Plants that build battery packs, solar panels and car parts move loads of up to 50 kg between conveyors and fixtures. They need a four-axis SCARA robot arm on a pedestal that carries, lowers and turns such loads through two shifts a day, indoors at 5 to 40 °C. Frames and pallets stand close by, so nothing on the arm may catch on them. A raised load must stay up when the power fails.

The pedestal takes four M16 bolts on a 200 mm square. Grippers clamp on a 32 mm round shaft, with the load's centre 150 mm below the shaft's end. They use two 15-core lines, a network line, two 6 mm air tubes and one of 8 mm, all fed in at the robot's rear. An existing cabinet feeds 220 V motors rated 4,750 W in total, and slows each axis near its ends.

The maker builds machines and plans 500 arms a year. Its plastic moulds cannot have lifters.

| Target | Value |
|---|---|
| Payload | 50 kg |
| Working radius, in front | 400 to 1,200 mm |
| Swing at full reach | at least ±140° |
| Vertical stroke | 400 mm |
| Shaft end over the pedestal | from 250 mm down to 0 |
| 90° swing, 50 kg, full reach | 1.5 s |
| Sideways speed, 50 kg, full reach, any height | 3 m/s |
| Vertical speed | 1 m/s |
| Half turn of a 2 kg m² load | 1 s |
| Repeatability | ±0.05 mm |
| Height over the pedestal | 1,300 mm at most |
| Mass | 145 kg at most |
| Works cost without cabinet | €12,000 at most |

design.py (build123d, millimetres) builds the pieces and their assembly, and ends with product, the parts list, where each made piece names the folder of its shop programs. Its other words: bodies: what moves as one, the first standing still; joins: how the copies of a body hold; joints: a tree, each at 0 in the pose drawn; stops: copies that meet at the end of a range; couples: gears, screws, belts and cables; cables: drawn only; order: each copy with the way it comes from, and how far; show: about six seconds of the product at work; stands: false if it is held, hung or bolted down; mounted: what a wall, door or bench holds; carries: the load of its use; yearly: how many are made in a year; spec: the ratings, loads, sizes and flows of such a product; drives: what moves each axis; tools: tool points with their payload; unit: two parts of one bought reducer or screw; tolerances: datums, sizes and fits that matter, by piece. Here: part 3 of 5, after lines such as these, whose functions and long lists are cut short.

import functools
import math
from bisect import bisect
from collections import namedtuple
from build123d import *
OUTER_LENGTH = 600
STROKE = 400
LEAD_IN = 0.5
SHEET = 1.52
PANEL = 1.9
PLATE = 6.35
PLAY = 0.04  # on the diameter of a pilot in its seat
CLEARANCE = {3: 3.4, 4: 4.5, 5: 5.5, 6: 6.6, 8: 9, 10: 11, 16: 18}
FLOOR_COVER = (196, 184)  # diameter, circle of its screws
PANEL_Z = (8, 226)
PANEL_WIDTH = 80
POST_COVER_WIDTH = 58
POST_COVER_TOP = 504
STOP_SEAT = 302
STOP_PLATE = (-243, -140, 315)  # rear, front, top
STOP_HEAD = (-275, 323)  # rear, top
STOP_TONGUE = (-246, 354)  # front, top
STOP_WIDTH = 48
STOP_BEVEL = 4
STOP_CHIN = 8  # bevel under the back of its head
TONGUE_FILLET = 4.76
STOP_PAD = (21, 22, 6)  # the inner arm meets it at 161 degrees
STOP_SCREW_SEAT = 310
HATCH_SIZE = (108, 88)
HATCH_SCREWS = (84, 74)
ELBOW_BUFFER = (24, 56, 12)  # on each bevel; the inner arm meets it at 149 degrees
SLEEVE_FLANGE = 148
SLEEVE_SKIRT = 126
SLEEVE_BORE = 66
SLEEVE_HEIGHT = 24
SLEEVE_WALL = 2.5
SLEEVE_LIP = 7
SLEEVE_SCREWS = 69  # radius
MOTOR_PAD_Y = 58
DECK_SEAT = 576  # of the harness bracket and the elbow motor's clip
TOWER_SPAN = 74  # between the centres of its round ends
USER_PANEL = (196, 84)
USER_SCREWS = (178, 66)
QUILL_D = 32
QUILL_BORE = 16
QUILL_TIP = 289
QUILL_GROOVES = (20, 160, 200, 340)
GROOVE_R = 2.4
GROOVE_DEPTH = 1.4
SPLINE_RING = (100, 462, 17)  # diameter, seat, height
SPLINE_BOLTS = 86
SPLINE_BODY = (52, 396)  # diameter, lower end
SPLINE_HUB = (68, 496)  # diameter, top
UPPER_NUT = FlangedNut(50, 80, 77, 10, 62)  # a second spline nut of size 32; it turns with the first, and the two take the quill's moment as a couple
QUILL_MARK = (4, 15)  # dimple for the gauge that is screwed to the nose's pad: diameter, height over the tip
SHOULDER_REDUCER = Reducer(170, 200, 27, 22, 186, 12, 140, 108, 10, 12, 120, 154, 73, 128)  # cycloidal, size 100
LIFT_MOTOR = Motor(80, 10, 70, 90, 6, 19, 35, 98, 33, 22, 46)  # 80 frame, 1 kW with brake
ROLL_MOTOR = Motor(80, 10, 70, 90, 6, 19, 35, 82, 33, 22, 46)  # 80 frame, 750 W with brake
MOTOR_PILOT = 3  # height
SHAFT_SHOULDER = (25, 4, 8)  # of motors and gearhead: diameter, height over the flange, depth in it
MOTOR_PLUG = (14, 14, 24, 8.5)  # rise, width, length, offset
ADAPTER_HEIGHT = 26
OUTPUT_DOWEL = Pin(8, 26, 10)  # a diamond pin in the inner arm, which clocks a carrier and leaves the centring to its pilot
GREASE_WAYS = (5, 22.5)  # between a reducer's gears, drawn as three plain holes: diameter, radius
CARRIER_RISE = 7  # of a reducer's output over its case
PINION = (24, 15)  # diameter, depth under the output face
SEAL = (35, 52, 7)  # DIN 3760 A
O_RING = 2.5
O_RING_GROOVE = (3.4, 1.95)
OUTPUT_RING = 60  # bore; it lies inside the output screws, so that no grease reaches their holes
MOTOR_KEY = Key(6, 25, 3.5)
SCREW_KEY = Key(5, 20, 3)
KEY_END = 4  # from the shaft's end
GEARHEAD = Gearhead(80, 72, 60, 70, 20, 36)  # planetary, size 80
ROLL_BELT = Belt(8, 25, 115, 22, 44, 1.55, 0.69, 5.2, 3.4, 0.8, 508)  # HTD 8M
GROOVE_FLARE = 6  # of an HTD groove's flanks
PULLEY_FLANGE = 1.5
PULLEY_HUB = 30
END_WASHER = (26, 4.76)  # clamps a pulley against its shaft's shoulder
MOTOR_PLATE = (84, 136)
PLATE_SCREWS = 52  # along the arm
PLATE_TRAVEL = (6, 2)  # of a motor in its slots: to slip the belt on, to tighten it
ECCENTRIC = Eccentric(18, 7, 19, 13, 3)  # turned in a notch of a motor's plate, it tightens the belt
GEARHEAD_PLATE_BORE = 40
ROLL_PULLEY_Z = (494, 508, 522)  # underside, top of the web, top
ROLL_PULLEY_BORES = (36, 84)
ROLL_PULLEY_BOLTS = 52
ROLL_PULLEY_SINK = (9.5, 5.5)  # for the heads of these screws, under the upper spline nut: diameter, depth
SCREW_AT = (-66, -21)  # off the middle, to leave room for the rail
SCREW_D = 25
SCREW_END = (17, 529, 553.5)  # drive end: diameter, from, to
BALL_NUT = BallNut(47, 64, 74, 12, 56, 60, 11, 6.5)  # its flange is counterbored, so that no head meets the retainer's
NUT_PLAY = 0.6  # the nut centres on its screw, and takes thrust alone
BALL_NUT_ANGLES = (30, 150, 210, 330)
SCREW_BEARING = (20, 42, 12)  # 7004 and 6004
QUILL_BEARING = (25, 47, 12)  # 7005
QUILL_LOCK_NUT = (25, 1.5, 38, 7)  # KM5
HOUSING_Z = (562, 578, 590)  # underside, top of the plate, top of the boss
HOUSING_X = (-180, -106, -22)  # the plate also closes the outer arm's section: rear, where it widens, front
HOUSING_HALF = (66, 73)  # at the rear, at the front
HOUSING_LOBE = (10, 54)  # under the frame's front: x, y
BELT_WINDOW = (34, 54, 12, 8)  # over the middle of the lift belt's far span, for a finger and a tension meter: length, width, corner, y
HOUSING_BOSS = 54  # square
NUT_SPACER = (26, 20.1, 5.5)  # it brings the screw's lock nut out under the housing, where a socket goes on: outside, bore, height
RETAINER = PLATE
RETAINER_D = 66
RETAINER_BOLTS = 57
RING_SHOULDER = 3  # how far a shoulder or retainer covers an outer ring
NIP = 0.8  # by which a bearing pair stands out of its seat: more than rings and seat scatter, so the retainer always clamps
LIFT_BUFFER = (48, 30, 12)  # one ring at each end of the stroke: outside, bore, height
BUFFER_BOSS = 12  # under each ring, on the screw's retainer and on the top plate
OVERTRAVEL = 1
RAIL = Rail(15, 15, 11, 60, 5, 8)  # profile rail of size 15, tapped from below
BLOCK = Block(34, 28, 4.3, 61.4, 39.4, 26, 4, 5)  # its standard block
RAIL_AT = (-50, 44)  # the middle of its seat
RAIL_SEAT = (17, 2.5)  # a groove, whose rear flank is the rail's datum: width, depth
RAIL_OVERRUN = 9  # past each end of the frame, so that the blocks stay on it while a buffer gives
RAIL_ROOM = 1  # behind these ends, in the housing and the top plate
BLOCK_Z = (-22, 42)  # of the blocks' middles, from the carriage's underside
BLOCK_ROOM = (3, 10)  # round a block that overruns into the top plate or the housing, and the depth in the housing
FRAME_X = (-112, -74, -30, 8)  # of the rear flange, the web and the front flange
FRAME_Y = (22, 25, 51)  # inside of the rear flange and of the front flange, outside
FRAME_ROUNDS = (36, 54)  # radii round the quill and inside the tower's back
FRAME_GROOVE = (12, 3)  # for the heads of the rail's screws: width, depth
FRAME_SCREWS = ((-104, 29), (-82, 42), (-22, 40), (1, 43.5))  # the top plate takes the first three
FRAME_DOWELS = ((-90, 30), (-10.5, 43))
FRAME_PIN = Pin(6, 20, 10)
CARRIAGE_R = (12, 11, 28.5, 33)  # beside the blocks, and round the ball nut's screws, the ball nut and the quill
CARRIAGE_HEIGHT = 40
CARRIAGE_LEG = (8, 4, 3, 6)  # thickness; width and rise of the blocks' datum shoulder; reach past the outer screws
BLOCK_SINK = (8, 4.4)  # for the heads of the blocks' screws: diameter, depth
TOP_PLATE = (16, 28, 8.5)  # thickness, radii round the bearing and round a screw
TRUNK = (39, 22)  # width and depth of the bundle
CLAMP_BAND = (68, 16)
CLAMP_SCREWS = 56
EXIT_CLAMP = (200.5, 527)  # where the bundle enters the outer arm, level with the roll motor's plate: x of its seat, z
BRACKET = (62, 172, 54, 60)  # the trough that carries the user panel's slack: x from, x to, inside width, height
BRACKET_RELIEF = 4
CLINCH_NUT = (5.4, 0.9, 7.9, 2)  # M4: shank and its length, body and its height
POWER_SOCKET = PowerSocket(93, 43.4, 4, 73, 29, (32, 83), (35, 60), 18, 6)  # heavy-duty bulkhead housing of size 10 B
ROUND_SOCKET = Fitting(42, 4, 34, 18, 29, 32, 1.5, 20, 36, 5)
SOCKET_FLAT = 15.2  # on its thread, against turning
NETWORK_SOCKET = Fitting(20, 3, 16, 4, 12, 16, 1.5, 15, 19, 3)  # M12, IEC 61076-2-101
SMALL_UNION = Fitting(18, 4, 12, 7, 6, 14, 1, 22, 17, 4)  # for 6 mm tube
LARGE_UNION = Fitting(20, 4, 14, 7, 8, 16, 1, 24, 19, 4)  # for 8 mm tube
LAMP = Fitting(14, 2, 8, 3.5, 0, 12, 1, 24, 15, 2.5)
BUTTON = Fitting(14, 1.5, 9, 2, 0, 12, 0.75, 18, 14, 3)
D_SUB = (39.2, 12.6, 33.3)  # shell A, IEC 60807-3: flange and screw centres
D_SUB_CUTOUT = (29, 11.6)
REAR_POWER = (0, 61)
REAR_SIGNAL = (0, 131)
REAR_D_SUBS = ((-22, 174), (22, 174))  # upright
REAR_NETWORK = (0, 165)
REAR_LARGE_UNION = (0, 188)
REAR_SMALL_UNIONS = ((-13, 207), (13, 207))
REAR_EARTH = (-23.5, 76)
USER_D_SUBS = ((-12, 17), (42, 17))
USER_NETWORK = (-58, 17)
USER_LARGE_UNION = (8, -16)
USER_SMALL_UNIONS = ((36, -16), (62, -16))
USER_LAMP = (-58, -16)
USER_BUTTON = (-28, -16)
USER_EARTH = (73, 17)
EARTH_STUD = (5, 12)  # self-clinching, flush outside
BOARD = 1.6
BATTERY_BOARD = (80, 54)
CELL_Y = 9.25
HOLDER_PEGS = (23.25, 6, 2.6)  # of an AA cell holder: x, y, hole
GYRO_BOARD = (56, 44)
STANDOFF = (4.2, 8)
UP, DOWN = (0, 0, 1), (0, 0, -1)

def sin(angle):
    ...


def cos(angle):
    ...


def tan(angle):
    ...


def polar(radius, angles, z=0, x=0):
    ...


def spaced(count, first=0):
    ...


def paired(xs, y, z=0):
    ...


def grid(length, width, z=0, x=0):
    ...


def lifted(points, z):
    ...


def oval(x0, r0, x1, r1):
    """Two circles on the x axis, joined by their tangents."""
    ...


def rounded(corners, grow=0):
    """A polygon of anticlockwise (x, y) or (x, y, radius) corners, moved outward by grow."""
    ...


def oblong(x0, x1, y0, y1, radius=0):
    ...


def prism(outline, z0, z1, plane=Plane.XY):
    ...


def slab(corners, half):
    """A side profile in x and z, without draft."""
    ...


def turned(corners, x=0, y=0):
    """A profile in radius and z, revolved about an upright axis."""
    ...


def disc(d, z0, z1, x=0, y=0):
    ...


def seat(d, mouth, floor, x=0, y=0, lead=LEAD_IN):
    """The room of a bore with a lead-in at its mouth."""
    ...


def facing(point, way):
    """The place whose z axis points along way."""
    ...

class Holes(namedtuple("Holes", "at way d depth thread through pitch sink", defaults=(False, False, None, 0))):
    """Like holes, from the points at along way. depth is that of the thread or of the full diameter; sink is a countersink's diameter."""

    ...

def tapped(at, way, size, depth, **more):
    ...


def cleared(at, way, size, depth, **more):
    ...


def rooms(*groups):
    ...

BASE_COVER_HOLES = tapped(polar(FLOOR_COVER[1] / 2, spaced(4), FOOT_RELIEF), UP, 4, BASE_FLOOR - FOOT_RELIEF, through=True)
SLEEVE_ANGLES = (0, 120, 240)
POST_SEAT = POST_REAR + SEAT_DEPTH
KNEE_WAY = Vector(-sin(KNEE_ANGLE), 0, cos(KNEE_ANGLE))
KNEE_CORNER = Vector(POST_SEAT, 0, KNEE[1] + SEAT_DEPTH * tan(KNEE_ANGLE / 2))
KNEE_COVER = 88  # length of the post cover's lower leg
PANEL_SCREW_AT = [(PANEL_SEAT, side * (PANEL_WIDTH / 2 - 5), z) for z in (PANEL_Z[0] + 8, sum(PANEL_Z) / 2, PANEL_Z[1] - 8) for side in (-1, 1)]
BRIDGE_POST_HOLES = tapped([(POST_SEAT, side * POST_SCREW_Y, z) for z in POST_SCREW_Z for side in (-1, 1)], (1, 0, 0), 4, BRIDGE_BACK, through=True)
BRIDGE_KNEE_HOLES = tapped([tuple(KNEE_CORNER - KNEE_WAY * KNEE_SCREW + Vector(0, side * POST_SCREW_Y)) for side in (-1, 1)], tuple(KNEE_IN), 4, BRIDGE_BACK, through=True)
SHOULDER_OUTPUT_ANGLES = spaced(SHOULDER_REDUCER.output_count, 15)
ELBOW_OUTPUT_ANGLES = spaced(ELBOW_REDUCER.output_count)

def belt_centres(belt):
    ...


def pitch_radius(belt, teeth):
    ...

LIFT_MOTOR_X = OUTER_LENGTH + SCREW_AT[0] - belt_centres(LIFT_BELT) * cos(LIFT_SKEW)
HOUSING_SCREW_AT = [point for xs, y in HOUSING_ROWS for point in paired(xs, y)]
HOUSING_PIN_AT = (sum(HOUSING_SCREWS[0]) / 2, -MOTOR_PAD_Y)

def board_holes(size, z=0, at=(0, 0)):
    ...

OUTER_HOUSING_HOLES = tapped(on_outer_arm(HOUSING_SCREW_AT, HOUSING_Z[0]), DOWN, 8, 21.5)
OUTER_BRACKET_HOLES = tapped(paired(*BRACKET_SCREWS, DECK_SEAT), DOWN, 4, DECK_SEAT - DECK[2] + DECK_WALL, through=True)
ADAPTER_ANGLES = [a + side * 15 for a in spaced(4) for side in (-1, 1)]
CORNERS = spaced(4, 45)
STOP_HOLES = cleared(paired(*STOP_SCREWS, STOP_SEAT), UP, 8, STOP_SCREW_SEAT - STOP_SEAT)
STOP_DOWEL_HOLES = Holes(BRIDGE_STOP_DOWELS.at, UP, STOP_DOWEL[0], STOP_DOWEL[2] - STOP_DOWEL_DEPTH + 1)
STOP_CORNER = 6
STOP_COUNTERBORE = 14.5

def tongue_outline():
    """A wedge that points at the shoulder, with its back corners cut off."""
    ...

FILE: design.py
def make_stop_post():
    (rear, head), (step, front, top), tip, half = STOP_HEAD, STOP_PLATE, STOP_TONGUE[1], STOP_WIDTH / 2
    side = [(half, STOP_SEAT), (half, head - STOP_BEVEL), (half - STOP_BEVEL, head), (half - STOP_BEVEL, tip)]
    with BuildPart() as post:
        add([prism(oblong(rear - 10, front, -half, half), STOP_SEAT, head), prism(tongue_outline(), head, tip)])
        fillet(post.faces().filter_by(Plane.XY).sort_by(Axis.Z)[1].inner_wires()[0].edges(), TONGUE_FILLET)
        add(prism(oblong(rear, front, -half, half, STOP_CORNER), STOP_SEAT, tip), mode=Mode.INTERSECT)
        add(prism(side + [(-y, z) for y, z in side[::-1]], rear, front, Plane.YZ), mode=Mode.INTERSECT)
        add(slab(oblong(step, 0, top, tip), STOP_WIDTH), mode=Mode.SUBTRACT)
        add(slab([(rear, STOP_SEAT), (rear + STOP_CHIN, STOP_SEAT), (rear, STOP_SEAT + STOP_CHIN)], STOP_WIDTH), mode=Mode.SUBTRACT)
        add([disc(STOP_COUNTERBORE, STOP_SCREW_SEAT, top, x, y) for x, y, _ in STOP_HOLES.at], mode=Mode.SUBTRACT)
        add(rooms(STOP_HOLES), mode=Mode.SUBTRACT)
        add(rooms(STOP_DOWEL_HOLES), mode=Mode.SUBTRACT)
    return post.part


def make_pad(length, height, thickness):
    with BuildPart() as pad:
        with BuildSketch():
            RectangleRounded(length, height, 2)
        extrude(amount=thickness)
    return pad.part


def make_stop_pad():
    return make_pad(*STOP_PAD)


def make_elbow_buffer():
    return make_pad(*ELBOW_BUFFER)


def make_ring(outside, bore, height):
    with BuildPart() as ring:
        with BuildSketch():
            Circle(outside / 2)
            Circle(bore / 2, mode=Mode.SUBTRACT)
        extrude(amount=height)
    return ring.part


def make_lift_buffer():
    return make_ring(*LIFT_BUFFER)


def make_nut_spacer():
    return make_ring(*NUT_SPACER)


# Cable sleeves, clamps and bracket

def sleeve_profile():
    """A cup with a rounded lip; z = 0 is the seat of its flange."""
    flange, skirt, bore, wall, low = SLEEVE_FLANGE / 2, SLEEVE_SKIRT / 2, SLEEVE_BORE / 2, SLEEVE_WALL, -SLEEVE_HEIGHT
    lean, lip = SLEEVE_HEIGHT * tan(1), low + SLEEVE_LIP
    under = [(bore, lip, 1.2), (bore + 0.2, low, 4), (skirt - lean, low, 4), (skirt, 0), (flange, 0)]
    over = [(flange - 0.1, wall), (skirt - wall, wall, 2), (skirt - wall - lean, low + wall, 1.5), (bore + wall + 0.3, low + wall, 1.5), (bore + wall, lip, 1.2)]
    return under, over


SLEEVE_HOLES = cleared(polar(SLEEVE_SCREWS, SLEEVE_ANGLES), UP, 4, SLEEVE_WALL)


def make_cable_sleeve():
    under, over = sleeve_profile()
    with BuildPart() as sleeve:
        add(turned(under + over))
        add(rooms(SLEEVE_HOLES), mode=Mode.SUBTRACT)
    return sleeve.part


def folded(inner, thickness):
    """The section of bent sheet, from the corners of one face; its other face lies to the left."""
    points = [Vector(*p) for p in inner]
    ways = [(b - a).normalized() for a, b in zip(points, points[1:])]
    left = [Vector(-w.Y, w.X) for w in ways]
    near, far = [tuple(points[0])[:2]], [tuple(points[0] + left[0] * thickness)[:2]]
    for point, a, b, turn in zip(points[1:], left, left[1:], (u.cross(v).Z for u, v in zip(ways, ways[1:]))):
        radii = (2 * thickness, thickness) if turn > 0 else (thickness, 2 * thickness)
        near.append((point.X, point.Y, radii[0]))
        far.append((*tuple(point + (a + b) * thickness / (1 + a.dot(b)))[:2], radii[1]))
    return near + [tuple(points[-1])[:2], tuple(points[-1] + left[-1] * thickness)[:2]] + far[::-1]


CLAMP_HOLES = cleared(paired([0], CLAMP_SCREWS / 2), UP, 4, SHEET)


def make_cable_clamp():
    (length, band), half, depth = CLAMP_BAND, TRUNK[0] / 2, TRUNK[1]
    hat = [(-length / 2, 0), (-half, 0), (-half, depth), (half, depth), (half, 0), (length / 2, 0)]
    with BuildPart() as clamp:
        add(prism(folded(hat, SHEET), -band / 2, band / 2, Plane.YZ))
        add(rooms(CLAMP_HOLES), mode=Mode.SUBTRACT)
    return clamp.part


BRACKET_FLOOR = DECK_SEAT + PANEL
BRACKET_FOOT = EXIT_CLAMP[1] - CLAMP_BAND[1] / 2 - 2
BRACKET_NECK = BRACKET[2] / 2 - 2 * PANEL  # half the floor's width between the reliefs
BRACKET_HOLES = cleared(OUTER_BRACKET_HOLES.at, UP, 4, PANEL)
BRACKET_NUT_HOLES = Holes(paired([EXIT_CLAMP[0]], CLAMP_SCREWS / 2, EXIT_CLAMP[1]), (-1, 0, 0), CLINCH_NUT[0], PANEL, through=True)


def make_harness_bracket():
    """A trough on the deck, with a leg that hangs down in front of the bulkhead and carries the clamp."""
    (rear, front, width, height), leg, half = BRACKET, EXIT_CLAMP[0] - PANEL, CLAMP_BAND[0] / 2
    top = BRACKET_FLOOR + height
    trough = [(width / 2, top), (width / 2, BRACKET_FLOOR), (-width / 2, BRACKET_FLOOR), (-width / 2, top)]
    with BuildPart() as bracket:
        add(prism(folded(trough, PANEL), rear, front, Plane.YZ))
        add(slab([(rear, DECK_SEAT), (front, DECK_SEAT), (front, top, 8), (rear, top, 8)], half), mode=Mode.INTERSECT)
        add(slab(folded([(front, DECK_SEAT), (leg, DECK_SEAT), (leg, BRACKET_FOOT)], PANEL), half))
        add([prism(oblong(front, front + BRACKET_RELIEF, *sorted((side * BRACKET_NECK, side * 2 * half)), BRACKET_RELIEF / 2), DECK_SEAT, top) for side in (-1, 1)], mode=Mode.SUBTRACT)
        add(rooms(BRACKET_HOLES, BRACKET_NUT_HOLES), mode=Mode.SUBTRACT)
    return bracket.part


# Flat pieces: each lies on z = 0

Flat = namedtuple("Flat", "outline thickness holes windows drilled", defaults=((), ()))  # holes: (x, y, diameter)


def centred(length, width, radius=0, x=0, y=0):
    return oblong(x - length / 2, x + length / 2, y - width / 2, y + width / 2, radius)


def bores(points, d):
    return [(p[0], p[1], d) for p in points]


def fitting_holes(*rows):
    return [(*point, fitting.thread + 0.3) for fitting, points in rows for point in points]


def d_sub_window(x, y):
    """The cut-out for a socket's rear shell, with a notch for each of its posts."""
    (length, width), r = D_SUB_CUTOUT, CLEARANCE[3] / 2
    end = [(length / 2, -width / 2, 2), (length / 2, -r), (D_SUB[2] / 2 + r, -r, r), (D_SUB[2] / 2 + r, r, r), (length / 2, r), (length / 2, width / 2, 2)]
    return [(x + side * c[0], y + side * c[1], *c[2:]) for side in (1, -1) for c in end]


def upright(corners, x, y):
    """An outline about the origin, turned by a quarter and set at a place."""
    return [(x - c[1], y + c[0], *c[2:]) for c in corners]


def flatted(radius, flat):
    """A circle with a flat toward +x."""
    start = math.degrees(math.acos(flat / radius))
    step = (360 - 2 * start) / 3
    corners = polar(radius / cos(step / 2), [start + (k + 0.5) * step for k in range(3)])
    return [(flat, -radius * sin(start)), (flat, radius * sin(start)), *((x, y, radius) for x, y, _ in corners)]


def stud_hole(point):
    return Holes([(*point, PANEL)], DOWN, EARTH_STUD[0], PANEL, through=True)


def make_flat(flat):
    with BuildPart() as piece:
        with BuildSketch():
            add(Face(rounded(flat.outline))) if isinstance(flat.outline, list) else Circle(flat.outline / 2)
            for x, y, d in flat.holes:
                with Locations((x, y)):
                    Circle(d / 2, mode=Mode.SUBTRACT)
            for window in flat.windows:
                add(Face(rounded(window)), mode=Mode.SUBTRACT)
        extrude(amount=flat.thickness)
        for holes in flat.drilled:
            add(holes.rooms(), mode=Mode.SUBTRACT)
    return piece.part


SLOT_R = CLEARANCE[6] / 2
PLATE_SLOTS = [oblong(x - PLATE_TRAVEL[0] - SLOT_R, x + PLATE_TRAVEL[1] + SLOT_R, y - SLOT_R, y + SLOT_R, SLOT_R) for x, y, _ in grid(PLATE_SCREWS, 2 * MOTOR_PAD_Y)]
NOTCH_R = ECCENTRIC.cam / 2 + 0.15
NOTCH_END = ECCENTRIC.cam / 2 + 1 - MOTOR_PAD_Y
PLATE_NOTCH = [(-NOTCH_R, -MOTOR_PLATE[1] / 2), (-NOTCH_R, NOTCH_END, 6), (NOTCH_R, NOTCH_END, 6), (NOTCH_R, -MOTOR_PLATE[1] / 2)]
PLATE_OUTLINE = PLATE_NOTCH + centred(*MOTOR_PLATE, 6)[1:] + centred(*MOTOR_PLATE, 6)[:1]
FLOOR_COVER_FLAT = Flat(FLOOR_COVER[0], SHEET, bores(BASE_COVER_HOLES.at, CLEARANCE[4]))
END_WASHER_FLAT = Flat(*END_WASHER, [], (), [cleared([(0, 0, END_WASHER[1])], DOWN, 6, END_WASHER[1], sink=13.6)])
POWER_SCREW_AT = [(REAR_POWER[0] + x, REAR_POWER[1] + y) for x, y, _ in grid(*POWER_SOCKET.screws)]
REAR_PANEL_FLAT = Flat(
    oblong(-PANEL_WIDTH / 2, PANEL_WIDTH / 2, *PANEL_Z, 4),
    PANEL,
    bores([p[1:] for p in PANEL_SCREW_AT] + POWER_SCREW_AT, CLEARANCE[4]) + fitting_holes((NETWORK_SOCKET, [REAR_NETWORK]), (LARGE_UNION, [REAR_LARGE_UNION]), (SMALL_UNION, REAR_SMALL_UNIONS)),
    [centred(*POWER_SOCKET.cutout, 1, *REAR_POWER), upright(flatted(ROUND_SOCKET.thread / 2 + 0.15, SOCKET_FLAT + 0.15), *REAR_SIGNAL), *(upright(d_sub_window(0, 0), *point) for point in REAR_D_SUBS)],
    [stud_hole(REAR_EARTH)],
)
USER_PANEL_FLAT = Flat(
    centred(*USER_PANEL, 8),
    PANEL,
    bores(grid(*USER_SCREWS), CLEARANCE[4]) + fitting_holes((NETWORK_SOCKET, [USER_NETWORK]), (LARGE_UNION, [USER_LARGE_UNION]), (SMALL_UNION, USER_SMALL_UNIONS), (LAMP, [USER_LAMP]), (BUTTON, [USER_BUTTON])),
    [d_sub_window(*point) for point in USER_D_SUBS],
    [stud_hole(USER_EARTH)],
)
HATCH_FLAT = Flat(centred(*HATCH_SIZE, 6), SHEET, bores(grid(*HATCH_SCREWS), CLEARANCE[4]), (), [Holes(board_holes(BATTERY_BOARD, SHEET), DOWN, STANDOFF[0], SHEET, through=True)])
LIFT_PLATE_FLAT = Flat(PLATE_OUTLINE, PLATE, [(0, 0, LIFT_MOTOR.pilot + 0.3)], PLATE_SLOTS, [tapped(polar(LIFT_MOTOR.bolts / 2, CORNERS, PLATE), DOWN, 6, PLATE, through=True)])
ROLL_PLATE_FLAT = Flat(PLATE_OUTLINE, PLATE, [(0, 0, GEARHEAD_PLATE_BORE)], PLATE_SLOTS, [cleared(polar(GEARHEAD.bolts / 2, CORNERS), UP, 6, PLATE, sink=13.6)])
GEARHEAD_SEAT = PLATE - MOTOR_PILOT - 0.4
RETAINER_SCREW_AT = polar(RETAINER_BOLTS / 2, CORNERS)
SCREW_RETAINER_FLAT = Flat(centred(HOUSING_BOSS, HOUSING_BOSS, 6), RETAINER, [(0, 0, LIFT_BUFFER[1])], (), [cleared(RETAINER_SCREW_AT, UP, 4, RETAINER)])
QUILL_RETAINER_FLAT = SCREW_RETAINER_FLAT._replace(outline=RETAINER_D, holes=[(0, 0, QUILL_BEARING[1] - 2 * RING_SHOULDER)])
BOARD_HOLE = 3.2
PEG_HOLES = [(end * HOLDER_PEGS[0], side * CELL_Y - end * HOLDER_PEGS[1], HOLDER_PEGS[2]) for side in (-1, 1) for end in (-1, 1)]
BATTERY_BOARD_FLAT = Flat(centred(*BATTERY_BOARD, 2), BOARD, bores(board_holes(BATTERY_BOARD), BOARD_HOLE) + PEG_HOLES)
GYRO_BOARD_FLAT = Flat(centred(*GYRO_BOARD, 2), BOARD, bores(board_holes(GYRO_BOARD), BOARD_HOLE))


def make_rear_panel():
    return make_flat(REAR_PANEL_FLAT)


def make_user_panel():
    return make_flat(USER_PANEL_FLAT)


def make_hatch():
    return make_flat(HATCH_FLAT)


def make_floor_cover():
    return make_flat(FLOOR_COVER_FLAT)


def make_end_washer():
    return make_flat(END_WASHER_FLAT)


def make_lift_motor_plate():
    return make_flat(LIFT_PLATE_FLAT)


def make_roll_motor_plate():
    with BuildPart() as plate:
        add(make_flat(ROLL_PLATE_FLAT))
        add(seat(GEARHEAD.pilot, PLATE, GEARHEAD_SEAT, lead=0.3), mode=Mode.SUBTRACT)
    return plate.part


def make_screw_retainer():
    with BuildPart() as retainer:
        add(make_flat(SCREW_RETAINER_FLAT))
        with Locations((0, 0, RETAINER)):
            add(make_ring(*LIFT_BUFFER[:2], BUFFER_BOSS))
    return retainer.part


def make_quill_retainer():
    return make_flat(QUILL_RETAINER_FLAT)


def make_battery_board():
    return make_flat(BATTERY_BOARD_FLAT)


def make_gyro_board():
    return make_flat(GYRO_BOARD_FLAT)


def make_post_cover():
    low = KNEE_CORNER - KNEE_WAY * KNEE_COVER
    holes = [cleared(group.at, tuple(-Vector(group.way)), 4, SHEET + 0.1) for group in (BRIDGE_POST_HOLES, BRIDGE_KNEE_HOLES)]
    with BuildPart() as cover:
        add(slab(folded([(low.X, low.Z), (POST_SEAT, KNEE_CORNER.Z), (POST_SEAT, POST_COVER_TOP)], SHEET), POST_COVER_WIDTH / 2))
        add(rooms(*holes), mode=Mode.SUBTRACT)
    return cover.part


# Lift: screw housing, frame, top plate and carriage

BUFFER_STACK = BUFFER_BOSS + LIFT_BUFFER[2]
SCREW_SHOULDER_Z = HOUSING_Z[2] + NIP
CARRIAGE_Z = SCREW_SHOULDER_Z + RETAINER + BUFFER_STACK + OVERTRAVEL + STROKE + BALL_NUT.flange_high
CARRIAGE_TOP = CARRIAGE_Z + CARRIAGE_HEIGHT
TOP_PLATE_Z = CARRIAGE_Z - BALL_NUT.flange_high + BALL_NUT.length + OVERTRAVEL + BUFFER_STACK
TOP_BEARING_Z = TOP_PLATE_Z + TOP_PLATE[0] - SCREW_BEARING[2]
SCREW_BEARING_Z = SCREW_SHOULDER_Z - 2 * SCREW_BEARING[2]
SCREW_NUT_Z = SCREW_BEARING_Z - NUT_SPACER[2]
QUILL_NUT_Z = CARRIAGE_TOP + NIP
QUILL_BEARING_Z = QUILL_NUT_Z - 2 * QUILL_BEARING[2]

FRAME_Z = (HOUSING_Z[1], TOP_PLATE_Z)
RAIL_LENGTH = math.floor(FRAME_Z[1] - FRAME_Z[0] + 2 * RAIL_OVERRUN)
RAIL_SCREW_COUNT = math.ceil((FRAME_Z[1] - FRAME_Z[0]) / RAIL.pitch)
RAIL_SCREW_AT = [RAIL.pitch * (k - (RAIL_SCREW_COUNT - 1) / 2) for k in range(RAIL_SCREW_COUNT)]  # from the rail's middle
RAIL_DATUM = RAIL_AT[0] - RAIL.width / 2
RAIL_GRIP = FRAME_Y[2] - FRAME_GROOVE[1] - RAIL_AT[1]
BLOCK_FACE = RAIL_AT[1] - BLOCK.height
BLOCK_X = (RAIL_AT[0] - BLOCK.width / 2, RAIL_AT[0] + BLOCK.width / 2)
BLOCK_WINDOW = oblong(BLOCK_X[0] - BLOCK_ROOM[0], BLOCK_X[1] + BLOCK_ROOM[0], BLOCK_FACE - BLOCK_ROOM[0], RAIL_AT[1] + RAIL_ROOM, 5)
LEG_X = (BLOCK_X[0] - CARRIAGE_LEG[1], BLOCK_X[1] + 0.5)
LEG_Y = (BLOCK_FACE - CARRIAGE_LEG[0], BLOCK_FACE + CARRIAGE_LEG[2])
LEG_Z = (CARRIAGE_Z + BLOCK_Z[0] - BLOCK.bolts / 2 - CARRIAGE_LEG[3], CARRIAGE_Z + BLOCK_Z[1] + BLOCK.bolts / 2 + CARRIAGE_LEG[3])


def round_screw(points):
    return [(SCREW_AT[0] + x, SCREW_AT[1] + y, z) for x, y, z in points]


HOUSING_PLATE = HOUSING_Z[1] - HOUSING_Z[0]
HOUSING_HOLES = cleared(lifted(HOUSING_SCREW_AT, HOUSING_Z[1]), DOWN, OUTER_HOUSING_HOLES.d, HOUSING_PLATE)
HOUSING_DOWEL_HOLES = Holes(lifted([*FRAME_DOWELS, HOUSING_PIN_AT], HOUSING_Z[1]), DOWN, FRAME_PIN.d, HOUSING_PLATE, through=True)
HOUSING_FRAME_HOLES = cleared(lifted(FRAME_SCREWS, HOUSING_Z[1]), DOWN, 6, HOUSING_PLATE)
HOUSING_RETAINER_HOLES = tapped(round_screw(lifted(RETAINER_SCREW_AT, HOUSING_Z[2])), DOWN, 4, 11)
HOUSING_WAY = UPPER_NUT.body + 6  # diameter, for the upper spline nut
FRAME_FOOT_HOLES = tapped(lifted(FRAME_SCREWS, FRAME_Z[0]), UP, 6, 16)
FRAME_HEAD_HOLES = tapped(lifted(FRAME_SCREWS[:3], FRAME_Z[1]), DOWN, 6, 16)
FRAME_DOWEL_HOLES = Holes(lifted(FRAME_DOWELS, FRAME_Z[0]), UP, FRAME_PIN.d, FRAME_PIN.length - FRAME_PIN.nose)
FRAME_FIXTURE_HOLES = cleared([(FRAME_X[1] + 8, RAIL_AT[1] - RAIL_SEAT[1], z) for z in (FRAME_Z[0] + 40, sum(FRAME_Z) / 2, FRAME_Z[1] - 40)], (0, 1, 0), 5, FRAME_Y[2] - RAIL_AT[1] + RAIL_SEAT[1])  # to screw it down for milling
FRAME_RAIL_HOLES = cleared([(*RAIL_AT, sum(FRAME_Z) / 2 + z) for z in RAIL_SCREW_AT], (0, 1, 0), RAIL.screw, RAIL_GRIP)
TOP_PLATE_HOLES = cleared(FRAME_HEAD_HOLES.at, UP, 6, TOP_PLATE[0])
CARRIAGE_NUT_HOLES = tapped(round_screw(polar(BALL_NUT.bolts / 2, BALL_NUT_ANGLES, CARRIAGE_Z)), UP, 6, 16)
CARRIAGE_BLOCK_HOLES = cleared([(RAIL_AT[0] + x, BLOCK_FACE, CARRIAGE_Z + z + up) for z in BLOCK_Z for x, up, _ in grid(BLOCK.bolts, BLOCK.bolts)], (0, -1, 0), BLOCK.screw, CARRIAGE_LEG[0])
CARRIAGE_RETAINER_HOLES = tapped(lifted(RETAINER_SCREW_AT, CARRIAGE_TOP), DOWN, 4, 11)
BOSS_OUTLINE = centred(HOUSING_BOSS, HOUSING_BOSS, 6, *SCREW_AT)
BELT_WINDOW_OUTLINE = centred(*BELT_WINDOW[:3], (LIFT_MOTOR_X - OUTER_LENGTH + SCREW_AT[0]) / 2, BELT_WINDOW[3])
LEG_OUTLINE = oblong(*LEG_X, LEG_Y[0], LEG_Y[1] - 0.5, 1)  # set back, so that the cutter of the outline passes it


def housing_outline():
    (rear, step, front), (narrow, wide), (tip, lobe), r = HOUSING_X, HOUSING_HALF, HOUSING_LOBE, 7
    side = [(front, wide, r), (step, wide, r), (step - 12, narrow, r), (rear, narrow, r)]
    return [(tip, 0, r), (tip, lobe, r), (front, lobe, r), *side, *((x, -y, r) for x, y, r in side[::-1]), (front, 0, r)]


def hull(*circles, ends=None):
    """Tangent arcs round (x, y, radius) circles, taken anticlockwise, as corners with their radii. An open chain starts and stops at the normals ends."""
    pairs = [(Vector(*b[:2]) - Vector(*a[:2]), a[2] - b[2]) for a, b in zip(circles, circles[1:] + circles[:1])]
    *between, closing = [math.degrees(math.atan2(way.Y, way.X) - math.acos(drop / way.length)) for way, drop in pairs]
    first, last = ends or (closing, closing)
    corners = []
    for (x, y, r), before, after in zip(circles, [first, *between], [*between, last]):
        turn = (after - before) % 360
        count = math.ceil(turn / 120)
        corners += [(x + u, y + v, r) for u, v, _ in polar(r / cos(turn / count / 2), [before + turn * (k + 0.5) / count for k in range(count)])]
    return corners


def frame_section():
    """A web behind the rail, between a flange that follows the tower's back and one that clears the carriage."""
    (rear, step, bay, front), (back, near, outside), (quill, tower), (width, depth) = FRAME_X, FRAME_Y, FRAME_ROUNDS, FRAME_GROOVE
    web, groove = RAIL_AT[1] - RAIL_SEAT[1], [RAIL_AT[0] + side * width / 2 for side in (1, -1)]
    inside = [(rear, back, 3), (step, back, 3), (step, web, 3), (bay, web, 3), (bay, near, 1), (near - quill * math.sqrt(2), near, 1), (quill * (1 - math.sqrt(2)), quill, quill), (front, quill, 3)]
    channel = [(groove[0], outside, 0.5), (groove[0], outside - depth, 0.5), (groove[1], outside - depth, 0.5), (groove[1], outside, 0.5)]
    bevel = rear + outside - math.sqrt(tower**2 - (rear + TOWER_SPAN) ** 2) + 10
    return [*inside, (front, outside, 3), *channel, (bevel, outside, 20), (rear, outside + rear - bevel, 6)]


def top_plate_outline():
    _, boss, r = TOP_PLATE
    (rear, middle, front) = [(x, y, r) for x, y, _ in TOP_PLATE_HOLES.at]
    return hull((*SCREW_AT, boss), (front[0], BLOCK_FACE, r), front, middle, rear)


def carriage_outline():
    """From the blocks' side round the ball nut and the quill."""
    (corner, screw, nut, quill), fillet_r, side = CARRIAGE_R, 10, LEG_Y[1]
    inner, rear, front = [(x, y, screw) for x, y, _ in CARRIAGE_NUT_HOLES.at[1:]]
    meet = 180 - math.degrees(math.asin((side + fillet_r) / (quill + fillet_r)))
    waist = (quill + fillet_r) * cos(meet) + fillet_r * tan((meet - 90) / 2)
    return [*hull((LEG_X[0] - 1, side - corner, corner), inner, rear, (*SCREW_AT, nut), front, (0, 0, quill), ends=(90, meet)), (waist, side, fillet_r)]


def make_screw_housing():
    low, top, boss = HOUSING_Z
    with BuildPart() as housing:
        add([prism(housing_outline(), low, top), prism(BOSS_OUTLINE, top, boss)])
        add([seat(SCREW_BEARING[1], boss, SCREW_BEARING_Z, *SCREW_AT), disc(SCREW_BEARING[1] - 2 * RING_SHOULDER, low, boss, *SCREW_AT)], mode=Mode.SUBTRACT)
        add([prism(BLOCK_WINDOW, top - BLOCK_ROOM[1], top), prism(BELT_WINDOW_OUTLINE, low, top), disc(HOUSING_WAY, low, top)], mode=Mode.SUBTRACT)
        add(rooms(HOUSING_HOLES, HOUSING_DOWEL_HOLES, HOUSING_FRAME_HOLES, HOUSING_RETAINER_HOLES), mode=Mode.SUBTRACT)
    return housing.part


def make_lift_frame():
    width, depth = RAIL_SEAT
    with BuildPart() as frame:
        add(prism(frame_section(), *FRAME_Z))
        add(prism(oblong(RAIL_DATUM, RAIL_DATUM + width, RAIL_AT[1] - depth, RAIL_AT[1]), *FRAME_Z), mode=Mode.SUBTRACT)
        add(rooms(FRAME_FIXTURE_HOLES, FRAME_RAIL_HOLES, FRAME_FOOT_HOLES, FRAME_HEAD_HOLES, FRAME_DOWEL_HOLES), mode=Mode.SUBTRACT)
    return frame.part


def make_top_plate():
    """It floats on its screws, which are tightened with the carriage up, where the ball screw centres it."""
    foot, top = TOP_PLATE_Z - BUFFER_BOSS, TOP_PLATE_Z + TOP_PLATE[0]
    with BuildPart() as plate:
        add([prism(top_plate_outline(), TOP_PLATE_Z, top), disc(LIFT_BUFFER[0], foot, TOP_PLATE_Z, *SCREW_AT)])
        add([seat(SCREW_BEARING[1], top, TOP_BEARING_Z - 1, *SCREW_AT), disc(SCREW_D + 5, foot, top, *SCREW_AT)], mode=Mode.SUBTRACT)
        add([prism(BLOCK_WINDOW, TOP_PLATE_Z, top), *rooms(TOP_PLATE_HOLES)], mode=Mode.SUBTRACT)
    return plate.part


def make_carriage():
    d, depth = BLOCK_SINK
    with BuildPart() as carriage:
        add([prism(carriage_outline(), CARRIAGE_Z, CARRIAGE_TOP), prism(LEG_OUTLINE, *LEG_Z)])
        add(prism(oblong(BLOCK_X[0], LEG_X[1], BLOCK_FACE, RAIL_AT[1]), *LEG_Z), mode=Mode.SUBTRACT)
        add([seat(QUILL_BEARING[1], CARRIAGE_TOP, QUILL_BEARING_Z), disc(QUILL_BEARING[1] - 2 * RING_SHOULDER, CARRIAGE_Z, CARRIAGE_TOP)], mode=Mode.SUBTRACT)
        add(seat(BALL_NUT.body + NUT_PLAY, CARRIAGE_Z, CARRIAGE_TOP, *SCREW_AT), mode=Mode.SUBTRACT)
        add([facing((x, LEG_Y[0] + depth, z), (0, -1, 0)) * disc(d, 0, 2 * RAIL_AT[1]) for x, _, z in CARRIAGE_BLOCK_HOLES.at], mode=Mode.SUBTRACT)
        add(rooms(CARRIAGE_NUT_HOLES, CARRIAGE_BLOCK_HOLES, CARRIAGE_RETAINER_HOLES), mode=Mode.SUBTRACT)
    return carriage.part


# Roll pulley and eccentric

def tip_radius(belt, teeth):
    return pitch_radius(belt, teeth) - belt.land


def groove(belt, teeth):
    """The HTD groove at +x, anticlockwise, as (start, middle or None, end): rounded edges, flaring flanks and a round bottom."""
    tip, half, edge = tip_radius(belt, teeth), belt.groove / 2, belt.edge
    centre, normal = Vector(tip - belt.depth + half, 0), Vector(-sin(GROOVE_FLARE), cos(GROOVE_FLARE))
    angle = GROOVE_FLARE + math.degrees(math.asin((half + edge - centre.X * sin(GROOVE_FLARE)) / (tip - edge)))
    outward = Vector(cos(angle), sin(angle))
    corner, flip = outward * (tip - edge), lambda p: p and Vector(p.X, -p.Y)
    foot, top = centre + normal * half, corner - normal * edge
    flank = [(foot, None, top), (top, corner + (outward - normal).normalized() * edge, outward * tip)]
    return [*(tuple(flip(p) for p in piece[::-1]) for piece in flank[::-1]), (flip(foot), centre - Vector(half, 0), foot), *flank]


def edge_of(start, middle, end):
    return Edge.make_line(start, end) if middle is None else Edge.make_three_point_arc(start, middle, end)


def toothed(belt, teeth, first=0):
    """The outline of a pulley, with its first groove at the given angle."""
    pieces, turn = groove(belt, teeth), lambda point, angle: point and point.rotate(Axis.Z, angle)
    pieces.append((pieces[-1][2], turn(Vector(tip_radius(belt, teeth), 0), 180 / teeth), turn(pieces[0][0], 360 / teeth)))
    return Wire([edge_of(*(turn(point, angle) for point in piece)) for angle in spaced(teeth, first) for piece in pieces])


ROLL_PULLEY_HOLES = cleared(polar(ROLL_PULLEY_BOLTS / 2, spaced(6, 30), ROLL_PULLEY_Z[1]), DOWN, 5, ROLL_PULLEY_Z[1] - SPLINE_HUB[1])
ROLL_PULLEY_NUT_HOLES = tapped(polar(UPPER_NUT.bolts / 2, spaced(6), ROLL_PULLEY_Z[1]), DOWN, 6, ROLL_PULLEY_Z[1] - SPLINE_HUB[1], through=True)


def make_roll_pulley():
    (low, web, top), (bore, recess) = ROLL_PULLEY_Z, ROLL_PULLEY_BORES
    with BuildPart() as pulley:
        add(prism(toothed(ROLL_BELT, ROLL_BELT.large), low, top))
        add([disc(bore, low, top), seat(recess, top, web), seat(SPLINE_HUB[0] + PLAY, low, SPLINE_HUB[1])], mode=Mode.SUBTRACT)
        add([disc(ROLL_PULLEY_SINK[0], web - ROLL_PULLEY_SINK[1], web, x, y) for x, y, _ in ROLL_PULLEY_HOLES.at], mode=Mode.SUBTRACT)
        add(rooms(ROLL_PULLEY_HOLES, ROLL_PULLEY_NUT_HOLES), mode=Mode.SUBTRACT)
    return pulley.part


ECCENTRIC_HOLE = cleared([(0, ECCENTRIC.throw, 0)], UP, 6, ECCENTRIC.height)


def make_belt_eccentric():
    with BuildPart() as eccentric:
        add([disc(ECCENTRIC.cam, 0, ECCENTRIC.cam_high), hexagon(ECCENTRIC.flats, ECCENTRIC.cam_high, ECCENTRIC.height)])
        chamfer(eccentric.edges().group_by(Axis.Z)[0], LEAD_IN)
        add(rooms(ECCENTRIC_HOLE), mode=Mode.SUBTRACT)
    return eccentric.part


# Bought drives. A reducer's z = 0 is its input face, a motor's the face of its flange
# Their teeth, windings and rolling elements are left out

RUN = 0.2  # gap between the fixed and the turning parts of a unit


def groove_radii(bore):
    middle = (bore + O_RING) / 2
    return middle - O_RING_GROOVE[0] / 2, middle + O_RING_GROOVE[0] / 2


def reducer_holes(reducer):
    """The threads for the adapter, the holes in the flange, and the threads in the output face."""
    flange = polar(reducer.bolts / 2, spaced(reducer.bolt_count, 180 / reducer.bolt_count), reducer.flange_at)
    outputs = SHOULDER_OUTPUT_ANGLES if reducer is SHOULDER_REDUCER else ELBOW_OUTPUT_ANGLES
    return (
        tapped(polar(reducer.adapter_bolts / 2, ADAPTER_ANGLES), UP, 6, 12),
        cleared(flange, UP, 8, reducer.flange_high) if reducer is SHOULDER_REDUCER else tapped(flange, UP, 8, reducer.flange_high, through=True),
        tapped(polar(reducer.output_bolts / 2, outputs, reducer.length), DOWN, reducer.output_size, 2 * reducer.output_size + 2),
    )


def carrier_dowel_hole(reducer):
    return Holes([(0, -reducer.output_bolts / 2, reducer.length)], DOWN, OUTPUT_DOWEL.d, OUTPUT_DOWEL.nose + 1)


def make_reducer_case(reducer):
    case, flange, bore, (low, high) = (reducer.case - PLAY) / 2, reducer.flange / 2, reducer.output / 2 + RUN, groove_radii(reducer.ring)
    start, end, top, deep = reducer.flange_at, reducer.flange_at + reducer.flange_high, reducer.length - CARRIER_RISE, O_RING_GROOVE[1]
    inside = [(bore, top), (bore, 44), (bore + 4, 44), (bore + 4, 24), (bore, 24), (bore, 8), (reducer.pilot / 2, 8), (reducer.pilot / 2, 0), (low, 0), (low, deep), (high, deep), (high, 0)]
    with BuildPart() as part:
        add(turned([*inside, (case - 0.5, 0), (case, 0.5), (case, start), (flange, start), (flange, end), (case, end), (case, top)]))
        add(rooms(*reducer_holes(reducer)[:2]), mode=Mode.SUBTRACT)
    return part.part


def make_reducer_carrier(reducer):
    rim, top, bore, (low, high), deep = (reducer.output - PLAY) / 2, reducer.length, SEAL[0] / 2 + 0.5, groove_radii(OUTPUT_RING), O_RING_GROOVE[1]
    face = [(rim - 0.5, top), (high, top), (high, top - deep), (low, top - deep), (low, top), (bore, top)]
    with BuildPart() as part:
        add(turned([(bore, 8 + RUN), (rim, 8 + RUN), (rim, 24 + RUN), (rim + 4, 24 + RUN), (rim + 4, 44 - RUN), (rim, 44 - RUN), (rim, top - 0.5), *face]))
        add(rooms(reducer_holes(reducer)[2], carrier_dowel_hole(reducer)), mode=Mode.SUBTRACT)
        add([disc(GREASE_WAYS[0], 0, top, x, y) for x, y, _ in polar(GREASE_WAYS[1], spaced(3))], mode=Mode.SUBTRACT)
    return part.part


def keyway(shaft, key, z0, z1):
    """The room of a key in a hub."""
    return prism(oblong(0, shaft / 2 - key.depth + key.width + 0.2, -key.width / 2, key.width / 2), z0, z1)


def make_input_gear(reducer, motor):
    hub, pinion, low, end, top = SEAL[0] / 2, PINION[0] / 2, MOTOR_PILOT + 2 - ADAPTER_HEIGHT, motor.shaft_length - ADAPTER_HEIGHT, reducer.length - PINION[1]
    with BuildPart() as gear:
        add(turned([(motor.shaft / 2, low), (hub - 1.5, low), (hub, low + 4), (hub, end + 6), (pinion, end + 6), (pinion, top), (CLEARANCE[6] / 2, top), (CLEARANCE[6] / 2, end), (motor.shaft / 2, end)]))
        add(keyway(motor.shaft, MOTOR_KEY, low, end), mode=Mode.SUBTRACT)
    return gear.part


def octagon(flats, corner=3):
    return [(*p[:2], corner) for p in polar(flats / 2 / cos(22.5), spaced(8, 22.5))]


def motor_length(motor):
    return motor.stator + motor.brake + motor.encoder


def motor_plug(motor, encoder=False):
    """Where a cable enters a motor's angled plug, which opens toward the flange."""
    rise, _, length, offset = MOTOR_PLUG
    return Vector(motor.frame / 2 + rise / 2 - 1, -offset if encoder else offset, length - (motor_length(motor) - 1 if encoder else motor.stator - 6) - 4 * encoder)


def plug_body(motor, encoder=False):
    (rise, width, length, _), mouth = MOTOR_PLUG, motor_plug(motor, encoder)
    return prism(oblong(motor.frame / 2 - 8, mouth.X + rise / 2, mouth.Y - width / 2, mouth.Y + width / 2, 2), mouth.Z - length + 4 * encoder, mouth.Z)


def make_stator(motor):
    with BuildPart() as stator:
        add(prism(centred(motor.frame, motor.frame), -motor.flange, 0))
        add(disc(motor.bolts + 2.5 * motor.screw, -motor.flange, 0), mode=Mode.INTERSECT)
        add([prism(octagon(motor.frame - 2), -motor.stator, -motor.flange), disc(motor.pilot - PLAY, 0, MOTOR_PILOT), plug_body(motor)])
        add([disc(motor.shaft + 2 * RUN, -motor.stator, MOTOR_PILOT), disc(motor.rotor + 1, 16 - motor.stator, -22)], mode=Mode.SUBTRACT)
        add(disc(SHAFT_SHOULDER[0] + 2 * RUN, -SHAFT_SHOULDER[2] - RUN, MOTOR_PILOT), mode=Mode.SUBTRACT)
        add(rooms(cleared(polar(motor.bolts / 2, CORNERS), DOWN, motor.screw, motor.flange)), mode=Mode.SUBTRACT)
    return stator.part


def key_place(shaft, key, end, way=1):
    """Where a key lies in a shaft that ends at z = end."""
    return Plane(origin=(shaft / 2 - key.depth, 0, end - way * (KEY_END + key.length / 2)), x_dir=UP, z_dir=(1, 0, 0)).location


def make_key(key):
    with BuildPart() as part:
        with BuildSketch():
            SlotOverall(key.length, key.width)
        extrude(amount=key.width)
    return part.part


def shaft_hole(motor):
    return tapped([(0, 0, motor.shaft_length)], DOWN, 6, 18)


def make_rotor(motor):
    disc_z = -motor.stator - motor.brake
    with BuildPart() as rotor:
        add([disc(motor.shaft, disc_z - 6, motor.shaft_length), disc(motor.rotor, 16 + RUN - motor.stator, -22 - RUN)])
        add([disc(40, disc_z - 8, disc_z - 6), disc(SHAFT_SHOULDER[0], -SHAFT_SHOULDER[2], SHAFT_SHOULDER[1])])
        if motor.brake:
            add(disc(60, -motor.stator - 10, -motor.stator - 6))
        add([key_place(motor.shaft, MOTOR_KEY, motor.shaft_length) * make_key(MOTOR_KEY), *rooms(shaft_hole(motor))], mode=Mode.SUBTRACT)
    return rotor.part


def make_brake(motor):
    low, top = -motor.stator - motor.brake, -motor.stator
    with BuildPart() as brake:
        add(prism(octagon(motor.frame - 2), low, top))
        add([disc(motor.shaft + 2 * RUN, low, top), disc(62, top - 10 - RUN, top - 6 + RUN)], mode=Mode.SUBTRACT)
    return brake.part


def make_encoder(motor):
    low, top = -motor_length(motor), -motor.stator - motor.brake
    with BuildPart() as encoder:
        add([prism(octagon(motor.frame - 4, 8), low, top), plug_body(motor, True)])
        add(disc(44, top - 10, top), mode=Mode.SUBTRACT)
    return encoder.part


GEARHEAD_HOLES = (tapped(polar(GEARHEAD.bolts / 2, CORNERS), UP, 6, 12), tapped(polar(ROLL_MOTOR.bolts / 2, CORNERS, GEARHEAD.length), DOWN, 6, 12))
GEARHEAD_END_HOLE = tapped([(0, 0, -GEARHEAD.shaft_length)], UP, 6, 18)
SUN_Z = GEARHEAD.length - ROLL_MOTOR.shaft_length - 2


def make_gearhead_case():
    top = GEARHEAD.length
    with BuildPart() as case:
        add(prism(centred(GEARHEAD.body, GEARHEAD.body, 8), top - 20, top))
        add([disc(GEARHEAD.body, 0, top - 20), disc(GEARHEAD.pilot - PLAY, -MOTOR_PILOT, 0)])
        add([disc(GEARHEAD.shaft + 2 * RUN, -MOTOR_PILOT, 20), disc(60, 18, SUN_Z - 1), disc(38, SUN_Z - 1, top), disc(44, SUN_Z + 4, SUN_Z + 12), disc(ROLL_MOTOR.pilot, top - MOTOR_PILOT - 0.5, top)], mode=Mode.SUBTRACT)
        add([disc(SHAFT_SHOULDER[0] + 2 * RUN, -MOTOR_PILOT, SHAFT_SHOULDER[2] + RUN), *rooms(*GEARHEAD_HOLES)], mode=Mode.SUBTRACT)
    return case.part


def make_gearhead_output():
    with BuildPart() as output:
        add([disc(GEARHEAD.shaft, -GEARHEAD.shaft_length, 20), disc(59, 18 + RUN, SUN_Z - 1 - RUN), disc(SHAFT_SHOULDER[0], -SHAFT_SHOULDER[1], SHAFT_SHOULDER[2])])
        add([disc(15, 22, SUN_Z), key_place(GEARHEAD.shaft, MOTOR_KEY, -GEARHEAD.shaft_length, -1) * make_key(MOTOR_KEY), *rooms(GEARHEAD_END_HOLE)], mode=Mode.SUBTRACT)
    return output.part


def make_gearhead_input():
    top = GEARHEAD.length - MOTOR_PILOT - 2
    with BuildPart() as sun:
        add([disc(14, 23, SUN_Z), disc(37, SUN_Z, top), disc(43, SUN_Z + 4 + RUN, SUN_Z + 12 - RUN)])
        add([disc(ROLL_MOTOR.shaft, SUN_Z + 1.5, top), keyway(ROLL_MOTOR.shaft, MOTOR_KEY, SUN_Z + 1.5, top)], mode=Mode.SUBTRACT)
    return sun.part


def make_belt(belt):
    """The large pulley turns about the origin, the small one at -x; a tooth lies at +x."""
    centres, small, large = belt_centres(belt), pitch_radius(belt, belt.small), pitch_radius(belt, belt.large)
    wrap = math.pi / 2 + math.asin((large - small) / centres)
    run, half_loop = centres * math.sin(wrap), belt.pitch * belt.teeth / 2

    def point(s, out):
        side, s = math.copysign(1, s), abs(s)
        along = min(max(s - large * wrap, 0), run)
        angle = min(s / large, wrap) + max(s - large * wrap - run, 0) / small
        x, r = (-centres, small) if along == run else (0, large)
        slide = 0 if along == run else along
        return x + (r + out) * math.cos(angle) - slide * math.sin(angle), side * ((r + out) * math.sin(angle) + slide * math.cos(angle))

    tooth = [(-0.58, 0), (-0.485, 0.22), (0, 0.98), (0.485, 0.22), (0.58, 0)]  # shares of the groove's width and depth
    teeth = [[point((k * belt.pitch + u * belt.groove + half_loop) % (2 * half_loop) - half_loop, -belt.land - v * belt.depth) for u, v in tooth] for k in range(belt.teeth)]
    inside = [edge_of(*piece) for (a, b, c, d, e), after in zip(teeth, teeth[1:] + teeth[:1]) for piece in ((a, None, b), (b, c, d), (d, None, e), (e, None, after[0]))]
    with BuildPart() as part:
        add(prism(oval(-centres, small + belt.back, 0, large + belt.back), -belt.width / 2, belt.width / 2))
        add(prism(inside, -belt.width / 2, belt.width / 2), mode=Mode.SUBTRACT)
    return part.part


def set_screw_hole(belt, teeth, shaft, key):
    start = shaft / 2 - key.depth + key.width
    return tapped([(tip_radius(belt, teeth), 0, 0)], (-1, 0, 0), 5, tip_radius(belt, teeth) - start, through=True)


def pulley_face(belt):
    """How far a flanged pulley's faces lie from its middle."""
    return belt.width / 2 + 1 + PULLEY_FLANGE


def make_pulley(belt, teeth, shaft, key, first, top):
    """A flanged pulley about the middle of its teeth, with a hub up to top and a set screw's thread over the keyway."""
    face, flange = pulley_face(belt), 2 * pitch_radius(belt, teeth) + 3
    with BuildPart() as pulley:
        add([prism(toothed(belt, teeth, first), -face, face), disc(PULLEY_HUB, 0, top)])
        add([disc(flange, side * (face - PULLEY_FLANGE), side * face) for side in (-1, 1)])
        add([disc(shaft, -face, top), keyway(shaft, key, -face, top), *rooms(set_screw_hole(belt, teeth, shaft, key))], mode=Mode.SUBTRACT)
    return pulley.part


# Bought ball screw, ball spline and profile rail, the first two with z as in the robot; the screw's helix and all balls are left out

CIRCLIP = (19, 1.2, 1.3)  # DIN 471 for 20: groove, thickness, slot
CIRCLIP_Z = TOP_BEARING_Z + SCREW_BEARING[2]
QUILL_TOP = CARRIAGE_TOP + QUILL_LOCK_NUT[3] + 4
SCREW_END_HOLE = tapped([(0, 0, SCREW_END[1])], UP, 6, 18)
SPLINE_HOLES = cleared(polar(SPLINE_BOLTS / 2, spaced(6), SPLINE_RING[1]), UP, 6, SPLINE_RING[2])
SPLINE_HUB_HOLES = tapped(lifted(ROLL_PULLEY_HOLES.at, SPLINE_HUB[1]), DOWN, 5, 15)


def make_ball_screw():
    (end, low, step), journal, r, (groove, _, slot) = SCREW_END, SCREW_BEARING[0] / 2, SCREW_D / 2, CIRCLIP
    foot = [(0, low), (end / 2 - 0.5, low), (end / 2, low + 0.5), (end / 2, step), (journal, step), (journal, SCREW_SHOULDER_Z), (r, SCREW_SHOULDER_Z)]
    head = [(r, TOP_BEARING_Z), (journal, TOP_BEARING_Z), (journal, CIRCLIP_Z), (groove / 2, CIRCLIP_Z), (groove / 2, CIRCLIP_Z + slot), (journal, CIRCLIP_Z + slot), (journal, CIRCLIP_Z + 3.5), (journal - 0.5, CIRCLIP_Z + 4), (0, CIRCLIP_Z + 4)]
    with BuildPart() as screw:
        add(turned(foot + head))
        add([key_place(end, SCREW_KEY, low - 2, -1) * make_key(SCREW_KEY), *rooms(SCREW_END_HOLE)], mode=Mode.SUBTRACT)
    return screw.part


def make_ball_nut():
    low = CARRIAGE_Z - BALL_NUT.flange_high
    with BuildPart() as nut:
        add(disc(BALL_NUT.flange, low, CARRIAGE_Z))
        add(slab(oblong(-BALL_NUT.flange, BALL_NUT.flange, low, CARRIAGE_Z), BALL_NUT.flats / 2), mode=Mode.INTERSECT)
        add(disc(BALL_NUT.body, CARRIAGE_Z, low + BALL_NUT.length))
        add([disc(SCREW_D + 2 * RUN, low, low + BALL_NUT.length), *rooms(cleared(polar(BALL_NUT.bolts / 2, BALL_NUT_ANGLES, low), UP, 6, BALL_NUT.flange_high))], mode=Mode.SUBTRACT)
        add([disc(BALL_NUT.sink, low, low + BALL_NUT.sink_depth, x, y) for x, y, _ in polar(BALL_NUT.bolts / 2, BALL_NUT_ANGLES)], mode=Mode.SUBTRACT)
    return nut.part

def ball_tracks(radius, z0, z1):
    return [disc(2 * radius, z0, z1, x, y) for x, y, _ in polar(QUILL_D / 2 + GROOVE_R - GROOVE_DEPTH, QUILL_GROOVES)]


def make_quill():
    r, journal, bore = QUILL_D / 2, QUILL_BEARING[0] / 2, QUILL_BORE / 2
    with BuildPart() as quill:
        add(turned([(bore, QUILL_TIP), (r - 1, QUILL_TIP), (r, QUILL_TIP + 1), (r, QUILL_BEARING_Z), (journal, QUILL_BEARING_Z), (journal, QUILL_TOP - 1), (journal - 1, QUILL_TOP), (bore, QUILL_TOP)]))
        add(ball_tracks(GROOVE_R, QUILL_TIP, QUILL_BEARING_Z), mode=Mode.SUBTRACT)
        add(Holes([(0, r, QUILL_TIP + QUILL_MARK[1])], (0, -1, 0), QUILL_MARK[0], 0.5).rooms(), mode=Mode.SUBTRACT)
    return quill.part


def make_spline_flange():
    (ring, low, height), bore = SPLINE_RING, SPLINE_HUB[0] / 2 + RUN
    with BuildPart() as flange:
        add(turned([(bore, low), ((ring - PLAY) / 2, low), ((ring - PLAY) / 2, low + height), (bore, low + height), (bore, low + 12), (bore + 3, low + 12), (bore + 3, low + 5), (bore, low + 5)]))
        add(rooms(SPLINE_HOLES), mode=Mode.SUBTRACT)
    return flange.part


def make_spline_nut():
    (body, end), (hub, top), low, bore = SPLINE_BODY, SPLINE_HUB, SPLINE_RING[1], QUILL_D / 2 + 0.05
    race = [(hub / 2, low + 5 + RUN), (hub / 2 + 3, low + 5 + RUN), (hub / 2 + 3, low + 12 - RUN), (hub / 2, low + 12 - RUN)]
    with BuildPart() as nut:
        add(turned([(bore, end), (body / 2, end), (body / 2, low + 1), (hub / 2, low + 1), *race, (hub / 2, top), (bore, top)]))
        add(ball_tracks(GROOVE_R - 0.03, end + 4, top - 4))
        add(rooms(SPLINE_HUB_HOLES), mode=Mode.SUBTRACT)
    return nut.part


def make_upper_spline_nut():
    low = ROLL_PULLEY_Z[1]
    top, flange, body, bore = low + UPPER_NUT.length, low + UPPER_NUT.flange_high, UPPER_NUT.body / 2, QUILL_D / 2 + 0.05
    with BuildPart() as nut:
        add(turned([(bore, low), (UPPER_NUT.flange / 2, low), (UPPER_NUT.flange / 2, flange), (body, flange), (body, top), (bore, top)]))
        add(ball_tracks(GROOVE_R - 0.03, low + 4, top - 4))
        add(rooms(cleared(ROLL_PULLEY_NUT_HOLES.at, UP, 6, UPPER_NUT.flange_high)), mode=Mode.SUBTRACT)
    return nut.part


RAIL_HOLES = tapped([(x, 0, 0) for x in RAIL_SCREW_AT], UP, RAIL.screw, RAIL.depth)
BLOCK_HOLES = tapped(grid(BLOCK.bolts, BLOCK.bolts, BLOCK.height), DOWN, BLOCK.screw, BLOCK.depth)


def rail_bar(length, play=0.0):
    """The rail lies on z = 0 and runs along x."""
    half, waist, h = RAIL.width / 2 + play, RAIL.waist / 2 + play, RAIL.height
    side = [(half, 0), (half, 0.45 * h), (waist, 0.58 * h), (waist, 0.68 * h), (half, 0.8 * h), (half, 0.95 * h + play), (half - 0.05 * h, h + play)]
    return prism(side + [(-y, z) for y, z in side[::-1]], -length / 2, length / 2, Plane.YZ)


def make_lift_rail():
    with BuildPart() as bar:
        add(rail_bar(RAIL_LENGTH))
        add(rooms(RAIL_HOLES), mode=Mode.SUBTRACT)
    return bar.part


def make_rail_block():
    with BuildPart() as block:
        add(prism(centred(BLOCK.steel, BLOCK.width), BLOCK.gap, BLOCK.height))
        chamfer(block.edges().filter_by(Axis.X).group_by(Axis.Z)[-1], LEAD_IN)
        add(prism(centred(BLOCK.length, BLOCK.width - 1), BLOCK.gap, BLOCK.height - 1))
        add([rail_bar(BLOCK.length, PLAY), *rooms(BLOCK_HOLES)], mode=Mode.SUBTRACT)
    return block.part


# Bought standard parts

def ring_parting(size):
    return size[0] + 0.32 * (size[1] - size[0])


def make_inner_ring(size):
    return make_ring(ring_parting(size), size[0], size[2])


def make_outer_ring(size):
    with BuildPart() as ring:
        add(make_ring(size[1], ring_parting(size) + 2 * RUN, size[2]))
        chamfer(ring.edges().filter_by(GeomType.CIRCLE).group_by(SortBy.RADIUS)[-1], 0.3)
    return ring.part


def make_lock_nut(size):
    """DIN 981; it bears with its narrow face on z = 0."""
    thread, _, outside, height = size
    with BuildPart() as nut:
        add(turned([(thread / 2, 0), (outside / 2 - 3, 0), (outside / 2, 1.7), (outside / 2, height), (thread / 2, height)]))
        with PolarLocations(outside / 2, 4):
            Box(4, 4, 3 * height, mode=Mode.SUBTRACT)
    return nut.part


def make_circlip():
    groove, thickness, _ = CIRCLIP
    with BuildPart() as ring:
        with BuildSketch():
            with Locations((0, 0.5)):
                Circle(groove / 2 + 2.1)
            with Locations((0, -groove / 2 - 0.5)):
                Rectangle(11.6, 5)
            Circle(groove / 2, mode=Mode.SUBTRACT)
            Rectangle(3.6, groove, align=(Align.CENTER, Align.MAX), mode=Mode.SUBTRACT)
        extrude(amount=thickness)
    return ring.part


def make_shaft_seal():
    shaft, outside, width = SEAL[0] / 2, SEAL[1] / 2, SEAL[2]
    with BuildPart() as seal:
        add(turned([(shaft + 1.5, 0), (outside, 0), (outside, width), (outside - 2.2, width), (outside - 2.2, 2), (shaft + 2.6, 2), (shaft + 2.6, width - 0.4), (shaft + 1.6, width - 0.4), (shaft, width - 2), (shaft + 1.4, 2)]))
    return seal.part


def make_o_ring(bore):
    with BuildPart() as ring:
        Torus((bore + O_RING) / 2, O_RING / 2)
    return ring.part


def hexagon(flats, z0, z1):
    return prism([p[:2] for p in polar(flats / 2 / cos(30), spaced(6))], z0, z1)


def shank(d, length, top=0):
    return [(d / 2, top), (d / 2, 0.12 * d - length), (0.38 * d, -length), (0, -length)]


CAP_HEADS = {3: (5.5, 2.5), 4: (7, 3), 5: (8.5, 4), 6: (10, 5), 8: (13, 6), 10: (16, 8)}  # ISO 4762: head, key


@functools.cache
def make_cap_screw(d, length):
    head, key = CAP_HEADS[d]
    with BuildPart() as screw:
        add(turned([(0, d), (head / 2 - 0.08 * d, d), (head / 2, 0.9 * d), (head / 2, 0), *shank(d, length)]))
        add(hexagon(key, 0.45 * d, d), mode=Mode.SUBTRACT)
    return screw.part


@functools.cache
def make_button_screw(d, length):
    """ISO 7380."""
    high = 0.55 * d
    with BuildPart() as screw:
        add(turned([(0, high), (0.4 * d, high), (0.7 * d, 0.375 * d), (0.95 * d, 0.0875 * d), (0.95 * d, 0), *shank(d, length)]))
        add(hexagon(d / 2 + 0.5, 0.2 * d, high), mode=Mode.SUBTRACT)
    return screw.part


def make_countersunk_screw(length):
    """ISO 10642, M6."""
    with BuildPart() as screw:
        add(turned([(0, 0), (6.72, 0), *shank(6, length, -3.72)]))
        add(hexagon(4, -2.5, 0), mode=Mode.SUBTRACT)
    return screw.part
